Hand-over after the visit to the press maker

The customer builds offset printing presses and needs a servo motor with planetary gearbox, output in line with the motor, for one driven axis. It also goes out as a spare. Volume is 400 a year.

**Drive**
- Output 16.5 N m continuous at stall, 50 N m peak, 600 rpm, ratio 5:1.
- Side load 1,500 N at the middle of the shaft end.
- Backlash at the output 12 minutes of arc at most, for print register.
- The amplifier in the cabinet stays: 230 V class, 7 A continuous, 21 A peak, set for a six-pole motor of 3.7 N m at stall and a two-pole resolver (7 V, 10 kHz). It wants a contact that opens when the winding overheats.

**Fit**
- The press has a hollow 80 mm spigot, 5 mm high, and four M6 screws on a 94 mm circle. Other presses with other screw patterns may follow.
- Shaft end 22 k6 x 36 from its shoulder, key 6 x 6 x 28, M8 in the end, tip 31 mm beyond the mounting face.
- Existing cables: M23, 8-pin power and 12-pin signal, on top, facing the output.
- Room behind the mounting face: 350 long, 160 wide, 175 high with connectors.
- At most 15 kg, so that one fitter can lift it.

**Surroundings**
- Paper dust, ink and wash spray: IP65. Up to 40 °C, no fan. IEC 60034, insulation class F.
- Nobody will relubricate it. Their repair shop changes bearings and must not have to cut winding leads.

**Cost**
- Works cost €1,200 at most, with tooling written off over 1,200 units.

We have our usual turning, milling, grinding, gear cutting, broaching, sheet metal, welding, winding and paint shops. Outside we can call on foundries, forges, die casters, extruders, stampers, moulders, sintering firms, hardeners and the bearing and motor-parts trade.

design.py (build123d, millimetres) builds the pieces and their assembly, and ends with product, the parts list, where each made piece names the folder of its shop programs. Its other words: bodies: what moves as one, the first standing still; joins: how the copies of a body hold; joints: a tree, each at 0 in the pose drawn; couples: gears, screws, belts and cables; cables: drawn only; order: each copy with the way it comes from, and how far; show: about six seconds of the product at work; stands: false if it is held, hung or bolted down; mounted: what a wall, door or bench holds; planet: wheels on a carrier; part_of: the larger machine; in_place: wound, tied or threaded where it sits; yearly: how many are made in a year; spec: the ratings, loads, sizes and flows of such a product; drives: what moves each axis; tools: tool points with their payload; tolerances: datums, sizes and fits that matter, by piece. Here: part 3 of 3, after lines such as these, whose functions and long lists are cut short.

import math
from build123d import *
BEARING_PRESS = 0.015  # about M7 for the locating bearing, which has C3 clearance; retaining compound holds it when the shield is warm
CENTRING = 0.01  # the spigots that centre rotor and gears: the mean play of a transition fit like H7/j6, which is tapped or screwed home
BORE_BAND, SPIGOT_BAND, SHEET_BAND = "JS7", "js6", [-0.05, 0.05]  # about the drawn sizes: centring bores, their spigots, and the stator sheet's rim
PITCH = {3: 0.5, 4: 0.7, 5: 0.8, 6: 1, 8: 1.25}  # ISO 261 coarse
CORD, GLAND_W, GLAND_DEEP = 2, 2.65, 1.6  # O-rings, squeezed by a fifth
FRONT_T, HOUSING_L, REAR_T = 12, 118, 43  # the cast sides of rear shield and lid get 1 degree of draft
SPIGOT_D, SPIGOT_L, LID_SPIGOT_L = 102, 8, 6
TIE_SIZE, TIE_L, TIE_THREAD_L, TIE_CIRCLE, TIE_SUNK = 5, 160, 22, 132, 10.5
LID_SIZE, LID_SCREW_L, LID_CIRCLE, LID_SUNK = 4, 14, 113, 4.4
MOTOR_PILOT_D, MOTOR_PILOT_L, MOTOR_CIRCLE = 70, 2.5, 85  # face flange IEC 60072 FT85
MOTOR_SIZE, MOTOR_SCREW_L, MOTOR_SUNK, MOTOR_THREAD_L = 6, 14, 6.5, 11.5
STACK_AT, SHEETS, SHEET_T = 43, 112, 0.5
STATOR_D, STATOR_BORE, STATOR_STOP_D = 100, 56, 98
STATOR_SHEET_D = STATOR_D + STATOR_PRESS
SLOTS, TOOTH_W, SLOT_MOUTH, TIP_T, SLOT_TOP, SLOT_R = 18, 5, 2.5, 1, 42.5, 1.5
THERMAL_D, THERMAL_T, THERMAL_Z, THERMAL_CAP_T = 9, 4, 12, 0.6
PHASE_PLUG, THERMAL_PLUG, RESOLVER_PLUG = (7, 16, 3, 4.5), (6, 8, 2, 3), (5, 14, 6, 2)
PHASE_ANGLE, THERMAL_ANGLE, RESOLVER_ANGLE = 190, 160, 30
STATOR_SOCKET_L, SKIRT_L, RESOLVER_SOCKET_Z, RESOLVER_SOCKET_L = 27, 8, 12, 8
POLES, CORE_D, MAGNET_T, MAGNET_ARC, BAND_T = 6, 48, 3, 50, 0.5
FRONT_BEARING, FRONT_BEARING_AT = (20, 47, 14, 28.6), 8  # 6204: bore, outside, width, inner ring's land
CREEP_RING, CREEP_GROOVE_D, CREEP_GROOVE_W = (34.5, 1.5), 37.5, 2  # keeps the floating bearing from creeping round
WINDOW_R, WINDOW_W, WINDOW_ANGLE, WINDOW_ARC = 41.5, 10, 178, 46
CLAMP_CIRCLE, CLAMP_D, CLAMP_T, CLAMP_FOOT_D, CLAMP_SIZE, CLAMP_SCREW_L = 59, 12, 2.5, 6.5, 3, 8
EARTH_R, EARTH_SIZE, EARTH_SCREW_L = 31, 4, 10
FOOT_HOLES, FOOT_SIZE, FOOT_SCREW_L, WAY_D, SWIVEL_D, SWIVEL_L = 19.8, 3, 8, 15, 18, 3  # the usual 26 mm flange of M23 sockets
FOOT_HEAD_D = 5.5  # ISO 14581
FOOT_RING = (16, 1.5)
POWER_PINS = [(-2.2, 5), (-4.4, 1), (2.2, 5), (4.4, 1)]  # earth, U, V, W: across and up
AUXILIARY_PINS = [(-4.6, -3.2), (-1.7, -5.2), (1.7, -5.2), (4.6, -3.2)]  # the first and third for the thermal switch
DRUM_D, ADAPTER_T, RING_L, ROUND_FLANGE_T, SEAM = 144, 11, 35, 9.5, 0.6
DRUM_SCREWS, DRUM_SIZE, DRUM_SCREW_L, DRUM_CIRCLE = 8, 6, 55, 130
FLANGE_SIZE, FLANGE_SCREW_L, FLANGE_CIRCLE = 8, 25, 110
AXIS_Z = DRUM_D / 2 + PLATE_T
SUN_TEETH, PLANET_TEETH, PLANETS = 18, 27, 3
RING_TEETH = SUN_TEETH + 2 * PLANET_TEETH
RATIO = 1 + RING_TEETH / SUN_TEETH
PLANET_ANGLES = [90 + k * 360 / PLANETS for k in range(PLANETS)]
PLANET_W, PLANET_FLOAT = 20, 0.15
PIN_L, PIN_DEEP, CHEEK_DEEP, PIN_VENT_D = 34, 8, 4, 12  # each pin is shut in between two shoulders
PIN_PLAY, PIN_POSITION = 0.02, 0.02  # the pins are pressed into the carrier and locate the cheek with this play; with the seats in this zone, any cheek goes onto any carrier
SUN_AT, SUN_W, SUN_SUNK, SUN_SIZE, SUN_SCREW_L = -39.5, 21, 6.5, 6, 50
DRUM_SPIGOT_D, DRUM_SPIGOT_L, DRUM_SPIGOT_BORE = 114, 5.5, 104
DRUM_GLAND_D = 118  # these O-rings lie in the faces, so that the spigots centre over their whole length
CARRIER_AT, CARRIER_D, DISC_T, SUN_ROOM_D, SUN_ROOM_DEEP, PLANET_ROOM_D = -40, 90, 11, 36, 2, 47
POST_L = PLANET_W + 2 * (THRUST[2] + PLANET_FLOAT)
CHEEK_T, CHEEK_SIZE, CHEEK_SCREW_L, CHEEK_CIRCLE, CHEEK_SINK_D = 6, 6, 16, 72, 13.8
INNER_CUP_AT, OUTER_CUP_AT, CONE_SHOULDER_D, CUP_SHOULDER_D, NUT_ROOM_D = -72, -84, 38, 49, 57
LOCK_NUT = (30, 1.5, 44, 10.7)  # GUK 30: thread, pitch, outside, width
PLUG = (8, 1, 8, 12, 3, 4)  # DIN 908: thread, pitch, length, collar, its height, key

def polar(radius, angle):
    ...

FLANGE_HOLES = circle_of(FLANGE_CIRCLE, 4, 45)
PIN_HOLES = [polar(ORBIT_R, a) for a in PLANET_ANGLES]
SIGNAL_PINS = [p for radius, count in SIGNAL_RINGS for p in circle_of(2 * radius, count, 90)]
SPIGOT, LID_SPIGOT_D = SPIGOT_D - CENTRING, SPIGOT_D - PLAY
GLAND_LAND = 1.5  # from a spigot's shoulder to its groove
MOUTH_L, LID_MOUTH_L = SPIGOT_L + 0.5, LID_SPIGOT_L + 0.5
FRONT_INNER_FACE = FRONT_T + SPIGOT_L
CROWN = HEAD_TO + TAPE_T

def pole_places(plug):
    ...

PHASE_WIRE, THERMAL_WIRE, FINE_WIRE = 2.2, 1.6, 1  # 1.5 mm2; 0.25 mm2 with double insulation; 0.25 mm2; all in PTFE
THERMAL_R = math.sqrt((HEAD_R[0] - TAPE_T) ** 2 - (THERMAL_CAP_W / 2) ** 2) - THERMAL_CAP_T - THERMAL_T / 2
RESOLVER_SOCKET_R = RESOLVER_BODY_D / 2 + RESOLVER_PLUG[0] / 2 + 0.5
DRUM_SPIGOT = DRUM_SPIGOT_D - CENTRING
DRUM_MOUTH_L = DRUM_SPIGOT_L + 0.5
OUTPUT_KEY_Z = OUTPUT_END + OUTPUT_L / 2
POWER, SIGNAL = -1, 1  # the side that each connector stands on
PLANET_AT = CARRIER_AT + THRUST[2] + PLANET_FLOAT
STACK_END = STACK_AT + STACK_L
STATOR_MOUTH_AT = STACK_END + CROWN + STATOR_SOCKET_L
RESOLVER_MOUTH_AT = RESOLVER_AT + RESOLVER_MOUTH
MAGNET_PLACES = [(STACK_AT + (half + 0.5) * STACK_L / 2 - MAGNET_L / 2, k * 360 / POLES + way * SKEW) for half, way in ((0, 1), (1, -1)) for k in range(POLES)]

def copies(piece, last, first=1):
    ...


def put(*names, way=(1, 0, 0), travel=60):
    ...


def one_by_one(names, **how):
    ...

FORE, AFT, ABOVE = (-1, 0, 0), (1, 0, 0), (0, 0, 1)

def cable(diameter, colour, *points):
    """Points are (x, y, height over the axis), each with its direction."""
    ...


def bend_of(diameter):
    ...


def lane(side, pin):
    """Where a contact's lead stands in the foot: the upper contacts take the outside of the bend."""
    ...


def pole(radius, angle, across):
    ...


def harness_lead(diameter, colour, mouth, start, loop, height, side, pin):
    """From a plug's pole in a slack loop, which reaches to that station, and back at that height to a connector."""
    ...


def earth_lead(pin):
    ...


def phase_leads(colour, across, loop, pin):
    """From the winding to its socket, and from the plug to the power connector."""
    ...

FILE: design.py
def thermal_leads(across, height, pin):
    """From the switch over the heads to its socket, and from the plug to the power connector."""
    bend, level, out = bend_of(THERMAL_WIRE), STACK_END + CROWN + THERMAL_WIRE, (0, *polar(1, THERMAL_ANGLE))
    rise, over, under, p = (pole(r, THERMAL_ANGLE, across) for r in (THERMAL_R, THERMAL_R + bend, WINDOW_R - SKIRT_L + THERMAL_WIRE, WINDOW_R))
    start = STACK_END + THERMAL_Z + math.sqrt((THERMAL_D / 2) ** 2 - across ** 2)
    return (cable(THERMAL_WIRE, "white", ((start, rise.Y, rise.Z), AFT), ((level, over.Y, over.Z), out), ((level, under.Y, under.Z), out), ((STACK_END + CROWN + SKIRT_L, p.Y, p.Z), AFT)),
            harness_lead(THERMAL_WIRE, "white", STATOR_MOUTH_AT, p, THERMAL_LOOP_AT, height, POWER, pin))


def resolver_lead(colour, across, pin):
    height = math.sqrt(WINDOW_R ** 2 - lane(SIGNAL, pin)[1] ** 2)
    return harness_lead(FINE_WIRE, colour, RESOLVER_MOUTH_AT, pole(RESOLVER_SOCKET_R, RESOLVER_ANGLE, across), RESOLVER_LOOP_AT, height, SIGNAL, pin)


HARNESS_Z, THERMAL_RUNS_Z = 31, (28, 26.5)
PHASE_LOOPS_AT, THERMAL_LOOP_AT, RESOLVER_LOOP_AT = (163, 166, 169), 159, 175

MOTOR_PAINT, GEARBOX_PAINT = "#383e4e paint", "#4b5069 paint"
POWER_UNIT = "angled swivel connector M23, 8 pins, 630 V 30 A, IP67"
SIGNAL_UNIT = "angled swivel connector M23, 12 pins, 160 V 7 A, IP67"
RESOLVER_UNIT = "frameless resolver size 21, two poles, 7 V 10 kHz, keyway 3, with keyed 6-pole plug"
THERMAL_UNIT = "winding thermal switch 145 C, normally closed, 250 V 2.5 A, in a cap for reinforced insulation, 3.75 kV"
PHASE_PLUG_UNIT = "keyed latching plug and socket, 3 poles, 600 V 25 A, class F"
THERMAL_PLUG_UNIT = "keyed latching plug and socket, 2 poles, 250 V 5 A, class F"
FRONT_BEARING_UNIT = "deep groove ball bearing 6204 2Z C3, 20 x 47 x 14, with high-temperature grease"
REAR_BEARING_UNIT = "deep groove ball bearing 6202 2Z C3, 15 x 35 x 11, with high-temperature grease"
NEEDLE_UNIT = "drawn cup needle bearing HK1616, 16 x 22 x 16"
TAPER_UNIT = "taper roller bearing 32006, 30 x 55 x 17"


def made(folder, material, finish):
    return {"folder": folder, "material": material, "finish": finish}


def bought(name, material, finish, grams, **more):
    return {"bought": name, "material": material, "finish": finish, "grams": grams, **more}


def cap_screw(size, length, finish="blackened steel"):
    return {"bought": f"ISO4762 M{size}x{length}", "finish": finish}


def pin_seats(face, z, band):
    """Three seats, bored in one set-up; they count from the face on which cheek and posts meet, and from each other."""
    seats = [[x, y, z] for x, y in PIN_HOLES]
    return {"general": "ISO 2768-mK", "datums": [[*polar(CARRIER_D / 2 - 1, PLANET_ANGLES[0] + 180 / PLANETS), face], *seats[:2]],
            "features": [{"at": seat, "size": band, "position": PIN_POSITION, "ra": 0.8} for seat in seats]}


def round_fits(*fits):
    """Each fit is (diameter, z, band), about the piece's axis."""
    return {"features": [{"at": [0, diameter / 2, z], "size": band} for diameter, z, band in fits]}


product = {
    "name": "Servo gearmotor, 3.7 N m, with 5:1 planetary gearbox",
    "yearly": 400,
    "part_of": "offset printing press",
    "stands": False,
    "mounted": ["Mounting plate-1"],
    "pieces": {
        "Ribbed housing": made("ribbed_housing", "aluminium 6063-T6", MOTOR_PAINT),
        "Front shield": made("front_shield", "aluminium A356", GEARBOX_PAINT),
        "Rear shield": made("rear_shield", "aluminium A356", MOTOR_PAINT),
        "Rear lid": made("rear_lid", "aluminium A356", MOTOR_PAINT),
        "Rating plate": made("rating_plate", "aluminium 1050-H14", "aluminium"),
        "Conformity label": made("conformity_label", "aluminium 1050-H14", "aluminium"),
        "Gearbox plate": made("gearbox_plate", "aluminium 1050-H14", "aluminium"),
        "Stator lamination": made("stator_lamination", "electrical steel M400-50A", "steel"),
        "Rotor lamination": made("rotor_lamination", "electrical steel M400-50A", "steel"),
        "Rotor shaft": made("rotor_shaft", "alloy steel 42CrMo4", "ground steel"),
        "Balancing plate": made("balancing_plate", "brass C360", "brass"),
        "Resolver clamp": made("resolver_clamp", "stainless steel 303", "stainless steel"),
        "Adapter plate": made("adapter_plate", "aluminium 6061-T6", GEARBOX_PAINT),
        "Ring gear": made("ring_gear", "alloy steel 42CrMo4", GEARBOX_PAINT),
        "Output housing": made("output_housing", "aluminium A356", GEARBOX_PAINT),
        "Mounting plate": made("mounting_plate", "aluminium 6061-T6", "aluminium"),
        "Sun": made("sun", "case-hardening steel 16MnCr5", "steel"),
        "Planet": made("planet", "case-hardening steel 16MnCr5", "steel"),
        "Planet pin": made("planet_pin", "bearing steel 100Cr6", "ground steel"),
        "Carrier": made("carrier", "alloy steel 42CrMo4", "ground steel"),
        "Carrier cheek": made("carrier_cheek", "alloy steel 42CrMo4", "steel"),
        "Bearing spacer": made("bearing_spacer", "alloy steel 42CrMo4", "ground steel"),
        "Stator winding": bought("enamelled copper wire 2 x 0.9 mm, class H: nine coils of 31 turns in star, links and star point sleeved, 230 V 7 A", "copper", "copper", 760),
        "Slot liner": bought("aramid slot liner 0.25 mm, class F", "aramid paper", "#efe6cf plastic", 0.5),
        "Slot wedge": bought("formed aramid slot wedge 0.35 mm, class F", "aramid paper", "#d9c98a plastic", 0.3, flexible=True),
        "Phase paper": bought("aramid phase separator 0.3 mm, class F", "aramid paper", "#efe6cf plastic", 0.15),
        "Front head tape": bought("glass insulating tape, class F, 0.3 mm as wound", "glass fibre tape", "#e4dcc0 plastic", 5),
        "Rear head tape": bought("glass insulating tape, class F, 0.3 mm as wound", "glass fibre tape", "#e4dcc0 plastic", 5),
        "Thermal switch": bought(THERMAL_UNIT, "steel", "bright steel", 1.5),
        "Thermal switch cap": bought(THERMAL_UNIT, "aramid paper", "white plastic", 0.3),
        "Phase socket": bought(PHASE_PLUG_UNIT, "PPS-GF40, tinned copper contacts", "black plastic", 4),
        "Phase plug": bought(PHASE_PLUG_UNIT, "PPS-GF40, tinned copper contacts", "#d8d2bd plastic", 2.5),
        "Thermal socket": bought(THERMAL_PLUG_UNIT, "PPS-GF40, tinned copper contacts", "black plastic", 1.5),
        "Thermal plug": bought(THERMAL_PLUG_UNIT, "PPS-GF40, tinned copper contacts", "#d8d2bd plastic", 0.8),
        "Magnet": bought("NdFeB arc magnet N38SH, 54 x 48 x 27.5, 50 degrees", "NdFeB", "nickel", 14),
        "Rotor band": bought("resin glass banding tape, 0.5 mm as wound", "glass fibre tape", "#c9c08c plastic", 9),
        "Resolver stator": bought(RESOLVER_UNIT, "iron and copper", "steel", 130),
        "Resolver rotor": bought(RESOLVER_UNIT, "iron and copper", "copper", 85),
        "Resolver plug": bought(RESOLVER_UNIT, "PPS-GF40, tinned copper contacts", "#d8d2bd plastic", 1),
        "Power connector foot": bought(POWER_UNIT, "zinc", MOTOR_PAINT, 9),
        "Power connector elbow": bought(POWER_UNIT, "zinc", MOTOR_PAINT, 62),
        "Power connector sleeve": bought(POWER_UNIT, "zinc", "#66747a paint", 16),
        "Power connector insert": bought(POWER_UNIT, "PBT-GF30 V0", "#6a2218 plastic", 5),
        "Power contact": bought(POWER_UNIT, "brass, gold plated", "gold", 0.8),
        "Auxiliary contact": bought(POWER_UNIT, "brass, gold plated", "gold", 0.2),
        "Signal connector foot": bought(SIGNAL_UNIT, "zinc", MOTOR_PAINT, 9),
        "Signal connector elbow": bought(SIGNAL_UNIT, "zinc", MOTOR_PAINT, 62),
        "Signal connector sleeve": bought(SIGNAL_UNIT, "zinc", "#66747a paint", 16),
        "Signal connector insert": bought(SIGNAL_UNIT, "PBT-GF30 V0", "black plastic", 5),
        "Signal contact": bought(SIGNAL_UNIT, "brass, gold plated", "gold", 0.2),
        "Earth terminal": bought("ring terminal 1.5 mm2, M4", "copper, tinned", "tin", 1.2),
        "Front bearing inner ring": bought(FRONT_BEARING_UNIT, "bearing steel 100Cr6", "ground steel", 32),

        "Front bearing outer ring": bought(FRONT_BEARING_UNIT, "bearing steel 100Cr6", "ground steel", 78),
        "Rear bearing inner ring": bought(REAR_BEARING_UNIT, "bearing steel 100Cr6", "ground steel", 14),
        "Rear bearing outer ring": bought(REAR_BEARING_UNIT, "bearing steel 100Cr6", "ground steel", 32),
        "Needle bearing cup": bought(NEEDLE_UNIT, "case-hardened sheet steel", "bright steel", 8.8),
        "Needle bearing cage": bought(NEEDLE_UNIT, "bearing steel 100Cr6 needles in a steel cage", "bright steel", 7.2),
        "Output bearing cup": bought(TAPER_UNIT, "bearing steel 100Cr6", "ground steel", 56),
        "Output bearing cone": bought(TAPER_UNIT, "bearing steel 100Cr6 ring and rollers, pressed steel cage", "ground steel", 114),
        "Thrust washer": bought("hardened thrust washer AS1629, 16 x 29 x 1", "spring steel", "ground steel", 3.6),
        "Wave washer": bought("wave spring washer for bearing 6202, 34.6 x 29 x 0.4, 3.8 high when free, 60 N at 1.7", "spring steel", "bright steel", 0.9, flexible=True),
        "Wave washer shim": bought("shim ring 25 x 35 x 0.5, steel, DIN 988", "steel", "bright steel", 1.8),
        "Lock nut": bought("self-locking slotted bearing nut GUK M30x1.5 with nylon insert, 44 x 10.7", "steel", "zinc steel", 62,
                           threads=[{"male": False, "d": LOCK_NUT[0], "pitch": LOCK_NUT[1], "from": [0, 0, 0], "to": [0, 0, LOCK_NUT[3]]}]),
        "Front circlip": bought("shaft circlip DIN 471 20 x 1.2, groove 19 x 1.3", "spring steel", "blackened spring steel", 1.3),
        "Rear circlip": bought("shaft circlip DIN 471 15 x 1, groove 14.3 x 1.1", "spring steel", "blackened spring steel", 0.7),
        "Bore circlip": bought("bore circlip DIN 472 47 x 1.75, groove 49.5 x 1.85", "spring steel", "blackened spring steel", 6.5),
        "Motor shaft seal": bought("rotary shaft seal 20 x 35 x 7, type A, FKM", "rubber FKM", "#5a3524 rubber", 10),
        "Output seal": bought("rotary shaft seal 28 x 62 x 7, type AS, FKM", "rubber FKM", "#5a3524 rubber", 32),
        "Motor O-ring": {"bought": f"ORING {SPIGOT_D - 2 * CORD}x{CORD}"},
        "Gearbox O-ring": {"bought": f"ORING {DRUM_GLAND_D - CORD}x{CORD}"},
        "Bearing O-ring": {"bought": f"ORING {CREEP_RING[0]}x{CREEP_RING[1]}"},
        "Connector O-ring": {"bought": f"ORING {FOOT_RING[0]}x{FOOT_RING[1]}"},
        "Grease plug": bought("screw plug DIN908 M8x1, steel, hexagon socket 4", "mild steel S235", "zinc steel", 5,
                              threads=[{"male": True, "d": PLUG[0], "pitch": PLUG[1], "from": [0, 0, -1.5], "to": [0, 0, -PLUG[2]]}]),
        "Plug sealing ring": bought("flat sealing ring DIN 7603 8 x 12 x 1, copper, for M8", "copper", "copper", 0.6),
        "Rotor key": bought("parallel key DIN6885 A 8 x 7 x 50, steel C45", "steel C45", "bright steel", 21),
        "Resolver key": bought("parallel key DIN6885 A 3 x 3 x 10, steel C45", "steel C45", "bright steel", 0.7),
        "Output key": bought("parallel key DIN6885 A 6 x 6 x 28, steel C45", "steel C45", "bright steel", 7.6),
        "Shield dowel": bought("hardened dowel pin 3 m6 x 10, steel, ISO 8734", "hardened steel, 60 HRC", "ground steel", 0.6),
        "Ring dowel": bought("hardened dowel pin 5 m6 x 16, steel, ISO 8734", "hardened steel, 60 HRC", "ground steel", 2.5),
        "Tie screw": bought(f"motor tie screw M{TIE_SIZE}x{TIE_L}, 8.8, hexagon socket head, thread {TIE_THREAD_L} long", "steel", "blackened steel", 26,
                            threads=[{"male": True, "d": TIE_SIZE, "pitch": PITCH[TIE_SIZE], "from": [0, 0, TIE_THREAD_L - TIE_L], "to": [0, 0, -TIE_L]}]),
        "Lid screw": cap_screw(LID_SIZE, LID_SCREW_L, "zinc steel"),
        "Clamp screw": cap_screw(CLAMP_SIZE, CLAMP_SCREW_L),
        "Earth screw": cap_screw(EARTH_SIZE, EARTH_SCREW_L, "zinc steel"),
        "Adapter screw": cap_screw(MOTOR_SIZE, MOTOR_SCREW_L),
        "Gearbox screw": cap_screw(DRUM_SIZE, DRUM_SCREW_L, GEARBOX_PAINT),
        "Sun screw": cap_screw(SUN_SIZE, SUN_SCREW_L),
        "Flange screw": cap_screw(FLANGE_SIZE, FLANGE_SCREW_L),
        "Cheek screw": {"bought": f"ISO10642 M{CHEEK_SIZE}x{CHEEK_SCREW_L}"},
        "Connector screw": bought(f"countersunk screw M{FOOT_SIZE}x{FOOT_SCREW_L}, ISO 14581", "steel", "zinc steel", 0.5,
                                  threads=[{"male": True, "d": FOOT_SIZE, "pitch": PITCH[FOOT_SIZE], "from": [0, 0, (FOOT_SIZE - FOOT_HEAD_D) / 2], "to": [0, 0, -FOOT_SCREW_L]}]),
        "Earth washer": {"bought": "ISO7089 M4"},
        "Earth spring washer": bought("spring lock washer M4, DIN 127 B, 4.1 x 7.6 x 0.9", "spring steel", "zinc steel", 0.2),
        "Resolver nut": {"bought": "ISO4035 M10x1"},
    },
    "bodies": {
        "frame": [],
        "rotor": ["Rotor shaft-1", "Rotor key-1", *copies("Rotor lamination", SHEETS), *copies("Balancing plate", 2), *copies("Magnet", 2 * POLES), "Rotor band-1",
                  "Front bearing inner ring-1", "Rear bearing inner ring-1", "Front circlip-1", "Rear circlip-1", "Resolver key-1", "Resolver rotor-1", "Resolver nut-1", "Sun-1", "Sun screw-1"],
        "carrier": ["Carrier-1", "Carrier cheek-1", *copies("Cheek screw", PLANETS), *copies("Planet pin", PLANETS), *copies("Needle bearing cage", PLANETS),
                    *copies("Thrust washer", 2 * PLANETS), *copies("Output bearing cone", 2), "Bearing spacer-1", "Lock nut-1", "Output key-1"],
        **{f"planet {k}": [f"Planet-{k}", f"Needle bearing cup-{k}"] for k in range(1, PLANETS + 1)},
    },
    # The sun screw, cheek screws, adapter screws, clamp screws and resolver nut are set with thread locker, which isn't listed
    "joins": [
        # the sheets carry a bonding varnish and are baked into a stack; the stator is shrunk into the housing and impregnated
        *[[f"{sheet}-{k}", f"{sheet}-{k + 1}", "glue"] for sheet in ("Stator lamination", "Rotor lamination") for k in range(1, SHEETS)],
        *[[sheet, "Ribbed housing-1", "press"] for sheet in copies("Stator lamination", SHEETS)],
        *[[part, "Stator winding-1", "glue"] for part in (*copies("Slot liner", SLOTS), *copies("Slot wedge", SLOTS), *copies("Phase paper", SLOTS), "Front head tape-1", "Rear head tape-1")],
        *[[part, "Rear head tape-1", "glue"] for part in ("Thermal switch cap-1", "Phase socket-1", "Thermal socket-1")],
        *[[part, f"Stator lamination-{SHEETS // 2}", "glue"] for part in copies("Slot liner", SLOTS)],
        *[[f"Magnet-{k + 1}", f"Rotor lamination-{SHEETS // 4 + k // POLES * SHEETS // 2}", "glue"] for k in range(2 * POLES)],
        *[[sheet, "Rotor shaft-1", "glue"] for sheet in copies("Rotor lamination", SHEETS)],  # retaining compound takes up the play of bore and keyway
        *[["Rotor band-1", magnet, "glue"] for magnet in copies("Magnet", 2 * POLES)],
        *[[part, "Rotor shaft-1", "press"] for part in (*copies("Balancing plate", 2), "Rotor key-1", "Resolver key-1", "Front bearing inner ring-1", "Rear bearing inner ring-1", "Sun-1")],
        *[[pin, "Carrier-1", "press"] for pin in copies("Planet pin", PLANETS)],
        *[[f"Needle bearing cup-{k}", f"Planet-{k}", "press"] for k in range(1, PLANETS + 1)],
        *[[part, "Carrier-1", "press"] for part in (*copies("Output bearing cone", 2), "Output key-1")],
        *[[part, "Output housing-1", "press"] for part in (*copies("Output bearing cup", 2), "Output seal-1")],
        *[[part, "Front shield-1", "press"] for part in ("Front bearing outer ring-1", "Motor shaft seal-1")],
        # this O-ring is only squeezed: it keeps the outer ring from turning and lets it slide
        ["Bearing O-ring-1", "Rear shield-1", "press"], ["Bearing O-ring-1", "Rear bearing outer ring-1", "press"],
        ["Front circlip-1", "Rotor shaft-1", "snap"], ["Rear circlip-1", "Rotor shaft-1", "snap"], ["Bore circlip-1", "Front shield-1", "snap"],
        ["Phase plug-1", "Phase socket-1", "snap"], ["Thermal plug-1", "Thermal socket-1", "snap"], ["Resolver plug-1", "Resolver stator-1", "snap"],
        *[[pin, "Ribbed housing-1", "press"] for pin in copies("Shield dowel", 2)],
        *[[pin, "Ring gear-1", "press"] for pin in copies("Ring dowel", 4)],
        ["Rating plate-1", "Ribbed housing-1", "glue"], ["Conformity label-1", "Ribbed housing-1", "glue"], ["Gearbox plate-1", "Ring gear-1", "glue"],
    ],
    "joints": [
        {"name": "output", "type": "hinge", "on": "frame", "moves": "carrier", "at": [INNER_CUP_AT, 0, AXIS_Z], "axis": [1, 0, 0]},
        {"name": "rotor", "type": "hinge", "on": "frame", "moves": "rotor", "at": [FRONT_BEARING_AT, 0, AXIS_Z], "axis": [1, 0, 0]},
        *[{"name": f"planet {k}", "type": "hinge", "on": "carrier", "moves": f"planet {k}", "at": [PLANET_AT + PLANET_W / 2, y, AXIS_Z + z], "axis": [1, 0, 0]}
          for k, (y, z) in enumerate(PIN_HOLES, 1)],
    ],
    "couples": [
        {"follows": "rotor", "drive": "output", "ratio": RATIO, "between": ["Sun-1", "Planet-1"], "planet": True},
        *[{"follows": f"planet {k}", "drive": "output", "ratio": -RING_TEETH / PLANET_TEETH, "between": [f"Planet-{k}", "Ring gear-1"], "planet": True} for k in range(1, PLANETS + 1)],
    ],
    # 3.7 N m x 5, less 4.5 % in the meshes and 0.9 N m in seals and bearings, leaves 16.8 N m; 11 N m at 21 A leaves 51
    "drives": [{"joint": "output", "by": ["Stator winding-1", "Magnet-1"], "rated": 16.5, "peak": 50, "speed": 3600, "brake": False}],
    "tools": [{"on": "Carrier-1", "at": [CARRIER_AT + OUTPUT_KEY_Z, 0, AXIS_Z], "payload_kg": 150}],
    # Supply: the press's servo amplifier, 3 x 230 V, 7 A continuous and 21 A peak, on U, V and W of the power connector.
    # The amplifier holds the fuses and the current limit; its safe torque off takes the torque away, and the motor then runs out.
    # Phases: power connector, phase plug, the socket on the stator. Earth: power connector to a screw of its own in the rear shield.
    # Thermal switch: the amplifier's 24 V 10 mA input, two auxiliary contacts and a plug of its own; cap, tape and double insulation part it from the winding.
    # Resolver: 7 V 10 kHz 50 mA from the amplifier; reference, sine and cosine pairs from the signal connector to its plug. There is no brake, fan or board.
    "cables": [
        earth_lead(POWER_PINS[0]),
        *[lead for way in zip(("black", "blue", "red"), pole_places(PHASE_PLUG), PHASE_LOOPS_AT, POWER_PINS[1:]) for lead in phase_leads(*way)],
        *[lead for way in zip(pole_places(THERMAL_PLUG), THERMAL_RUNS_Z, AUXILIARY_PINS[::2]) for lead in thermal_leads(*way)],
        *[resolver_lead(colour, across, SIGNAL_PINS[k]) for colour, across, k in zip(("red", "black", "yellow", "blue", "white", "green"), pole_places(RESOLVER_PLUG), (7, 8, 11, 0, 10, 1))],
    ],
    # Housings and brass plates are warmed for their press fits, and each connector is wired to its plugs on the bench, before the rear shield goes on.
    # Before the lid closes, 5 A from U to V and W holds the rotor at its zero, and the resolver's stator is trimmed under its clamps until the sine signal is nil.
    # Grease, NLGI 00, for life: the output bearings, needles and seal lips are packed with 20 g as they are fitted, and 80 g go onto the open gears; lying, all rollers dip in it.
    # The ring goes over the planets in the open. The sun enters last, guided by the cheek's bore, while the output is turned slowly. None of this is a step
    "order": [
        {"group": "stator", "steps": [
            {"put": ["Stator lamination-1"]}, *one_by_one(copies("Stator lamination", SHEETS, 2), travel=10),
            put(*copies("Slot liner", SLOTS), travel=70), {"put": ["Stator winding-1"], "in_place": "wound"}, put(*copies("Slot wedge", SLOTS), travel=90),
            put(*copies("Phase paper", SLOTS // 2), way=FORE, travel=20), put(*copies("Phase paper", SLOTS, SLOTS // 2 + 1), travel=20),
            {"put": ["Front head tape-1"], "in_place": "wound"}, {"put": ["Rear head tape-1"], "in_place": "wound"},
            put("Thermal switch-1", "Thermal switch cap-1", travel=20), put("Phase socket-1", "Thermal socket-1", travel=15)]},
        {"put": ["Ribbed housing-1"]}, put("@stator", travel=120), put("Shield dowel-1", way=FORE, travel=15), put("Shield dowel-2", travel=15),
        {"group": "rotor", "steps": [
            {"put": ["Rotor shaft-1"]}, put("Balancing plate-1", travel=145), put("Rotor key-1", way=ABOVE, travel=30), *one_by_one(copies("Rotor lamination", SHEETS), travel=140),
            *[put(f"Magnet-{k}", way=(0, *polar(1, a)), travel=15) for k, (_, a) in enumerate(MAGNET_PLACES, 1)], put("Balancing plate-2", travel=80),
            {"put": ["Rotor band-1"], "in_place": "wound"}, put("Rear bearing inner ring-1", "Rear bearing outer ring-1"), put("Rear circlip-1", travel=50), put("Resolver key-1", way=ABOVE, travel=20)]},
        {"group": "front shield", "steps": [
            {"put": ["Front shield-1"]}, put("Front bearing inner ring-1", "Front bearing outer ring-1", travel=30), put("Bore circlip-1", travel=15), put("Motor O-ring-1", travel=20)]},
        # the rotor stands in a nest on its shaft's rear end, which backs it for bearing (pressed by its inner ring) and sun, and holds it while the sun's screw is tightened
        {"group": "drive end", "steps": [
            {"put": ["@rotor"]}, put("@front shield", way=FORE, travel=50), put("Front circlip-1", way=FORE, travel=30), put("Motor shaft seal-1", way=FORE, travel=30),
            put("Sun-1", way=FORE, travel=30), put("Sun screw-1", way=FORE)]},
        put("@drive end", way=FORE, travel=170),
        {"group": "rear end", "steps": [
            {"put": ["Rear shield-1"]}, *one_by_one(["Motor O-ring-2", "Wave washer shim-1", "Wave washer-1", "Bearing O-ring-1"], way=FORE, travel=20),
            put(*copies("Connector O-ring", 2), way=ABOVE, travel=20), put("Power connector foot-1", "Signal connector foot-1", way=ABOVE, travel=20), put(*copies("Connector screw", 8), way=ABOVE, travel=20),
            put("Power connector elbow-1", "Power connector sleeve-1", "Power connector insert-1", *copies("Power contact", 4), *copies("Auxiliary contact", 4), way=ABOVE, travel=20),
            put("Signal connector elbow-1", "Signal connector sleeve-1", "Signal connector insert-1", *copies("Signal contact", 12), way=ABOVE, travel=20),
            *one_by_one(["Earth terminal-1", "Earth washer-1", "Earth spring washer-1", "Earth screw-1"], travel=40)]},
        put("@rear end", travel=75), put(*copies("Tie screw", 4), travel=175),
        put("Resolver rotor-1", travel=40), put("Resolver nut-1", travel=15), put("Resolver stator-1", travel=40), put(*copies("Resolver clamp", 3), travel=35), put(*copies("Clamp screw", 3), travel=35),
        put("Phase plug-1", "Thermal plug-1", "Resolver plug-1", travel=35),
        {"group": "lid", "steps": [{"put": ["Rear lid-1"]}, put("Motor O-ring-3", way=FORE, travel=15)]}, put("@lid", travel=20), put(*copies("Lid screw", 4), travel=25),
        {"group": "adapter", "steps": [{"put": ["Adapter plate-1"]}, put("Motor O-ring-4", travel=10), put("Gearbox O-ring-2", way=FORE, travel=15)]},
        put("@adapter", way=FORE, travel=50), put(*copies("Adapter screw", 4), way=FORE),
        {"group": "ring", "steps": [{"put": ["Ring gear-1"]}, put(*copies("Ring dowel", 2), way=FORE, travel=20), put(*copies("Ring dowel", 4, 3), travel=20)]},
        *[{"group": f"planet {k}", "steps": [{"put": [f"Planet-{k}"]}, put(f"Needle bearing cup-{k}", f"Needle bearing cage-{k}", travel=25)]} for k in range(1, PLANETS + 1)],
        {"group": "carrier", "steps": [
            {"put": ["Carrier-1"]}, put(*copies("Planet pin", PLANETS), travel=40), put(*copies("Thrust washer", PLANETS), travel=35), *one_by_one([f"@planet {k}" for k in range(1, PLANETS + 1)], travel=35),
            put(*copies("Thrust washer", 2 * PLANETS, PLANETS + 1), travel=15), put("Carrier cheek-1", travel=15), put(*copies("Cheek screw", PLANETS), travel=25), *one_by_one(["Output bearing cone-1", "Bearing spacer-1"], way=FORE, travel=115)]},
        {"group": "output end", "steps": [
            {"put": ["Output housing-1"]}, put("Output bearing cup-1", travel=40), put("Output bearing cup-2", way=FORE, travel=50), put("Gearbox O-ring-1", travel=15), put("@carrier", travel=130),
            *one_by_one(["Output bearing cone-2", "Lock nut-1", "Output seal-1"], way=FORE, travel=85), put("Output key-1", way=ABOVE, travel=20), put("Mounting plate-1", way=FORE, travel=50),
            *[{"put": [f"Flange screw-{k}"], "path": [[FLANGE_SCREW_L + 0.1, 0, 0], [0, y, z]]} for k, (y, z) in enumerate(FLANGE_HOLES, 1)], put("@ring", travel=45)]},
        put("@output end", way=FORE, travel=50), put(*copies("Gearbox screw", DRUM_SCREWS), way=FORE, travel=130),
        *one_by_one(["Plug sealing ring-1", "Grease plug-1"], way=(0, 1, 0), travel=35),
        *one_by_one(["Rating plate-1", "Conformity label-1"], way=(0, -1, 0), travel=20), put("Gearbox plate-1", way=(0, 0, -1), travel=20),
    ],
    "tolerances": {
        "Carrier": pin_seats(POST_L, -PIN_DEEP / 2, "JS8"),
        "Carrier cheek": pin_seats(0, CHEEK_DEEP / 2, "JS7"),
        "Output housing": round_fits((DRUM_SPIGOT, DRUM_SPIGOT_L / 2, SPIGOT_BAND)),
        "Ring gear": round_fits((DRUM_SPIGOT_D, DRUM_MOUTH_L / 2, BORE_BAND), (DRUM_SPIGOT_D, RING_L - DRUM_MOUTH_L / 2, BORE_BAND)),
        "Adapter plate": round_fits((DRUM_SPIGOT, -DRUM_SPIGOT_L / 2, SPIGOT_BAND), (MOTOR_PILOT_D, ADAPTER_T / 2, BORE_BAND)),
        "Front shield": round_fits((MOTOR_PILOT_D - CENTRING, -MOTOR_PILOT_L / 2, SPIGOT_BAND), (SPIGOT, FRONT_INNER_FACE - GLAND_LAND, SPIGOT_BAND),
                                   (FRONT_BEARING[1] - BEARING_PRESS, FRONT_BEARING_AT + FRONT_BEARING[2] / 2, BORE_BAND)),
        "Ribbed housing": round_fits((SPIGOT_D, MOUTH_L / 2, BORE_BAND), (STATOR_D, HOUSING_L / 2, BORE_BAND), (SPIGOT_D, HOUSING_L - MOUTH_L / 2, BORE_BAND)),
        "Rear shield": round_fits((SPIGOT, GLAND_LAND - SPIGOT_L, SPIGOT_BAND)),
        "Stator lamination": round_fits((STATOR_SHEET_D, SHEET_T / 2, SHEET_BAND)),
    },
    "show": [{"move": {"output": 360}, "seconds": 3, "steady": True}, {"move": {"output": 180}, "seconds": 1.5}, {"move": {"output": 0}, "seconds": 1.5}],
    "spec": {
        "grams": 13000,
        "volts": 230,
        "ip": 65,
        "loads": [{"joint": "output", "newton_metres": 50}, {"on": "Carrier-1", "newtons": 1500, "way": [0, 0, -1], "at": [CARRIER_AT + OUTPUT_KEY_Z, 0, AXIS_Z]}],
    },
}
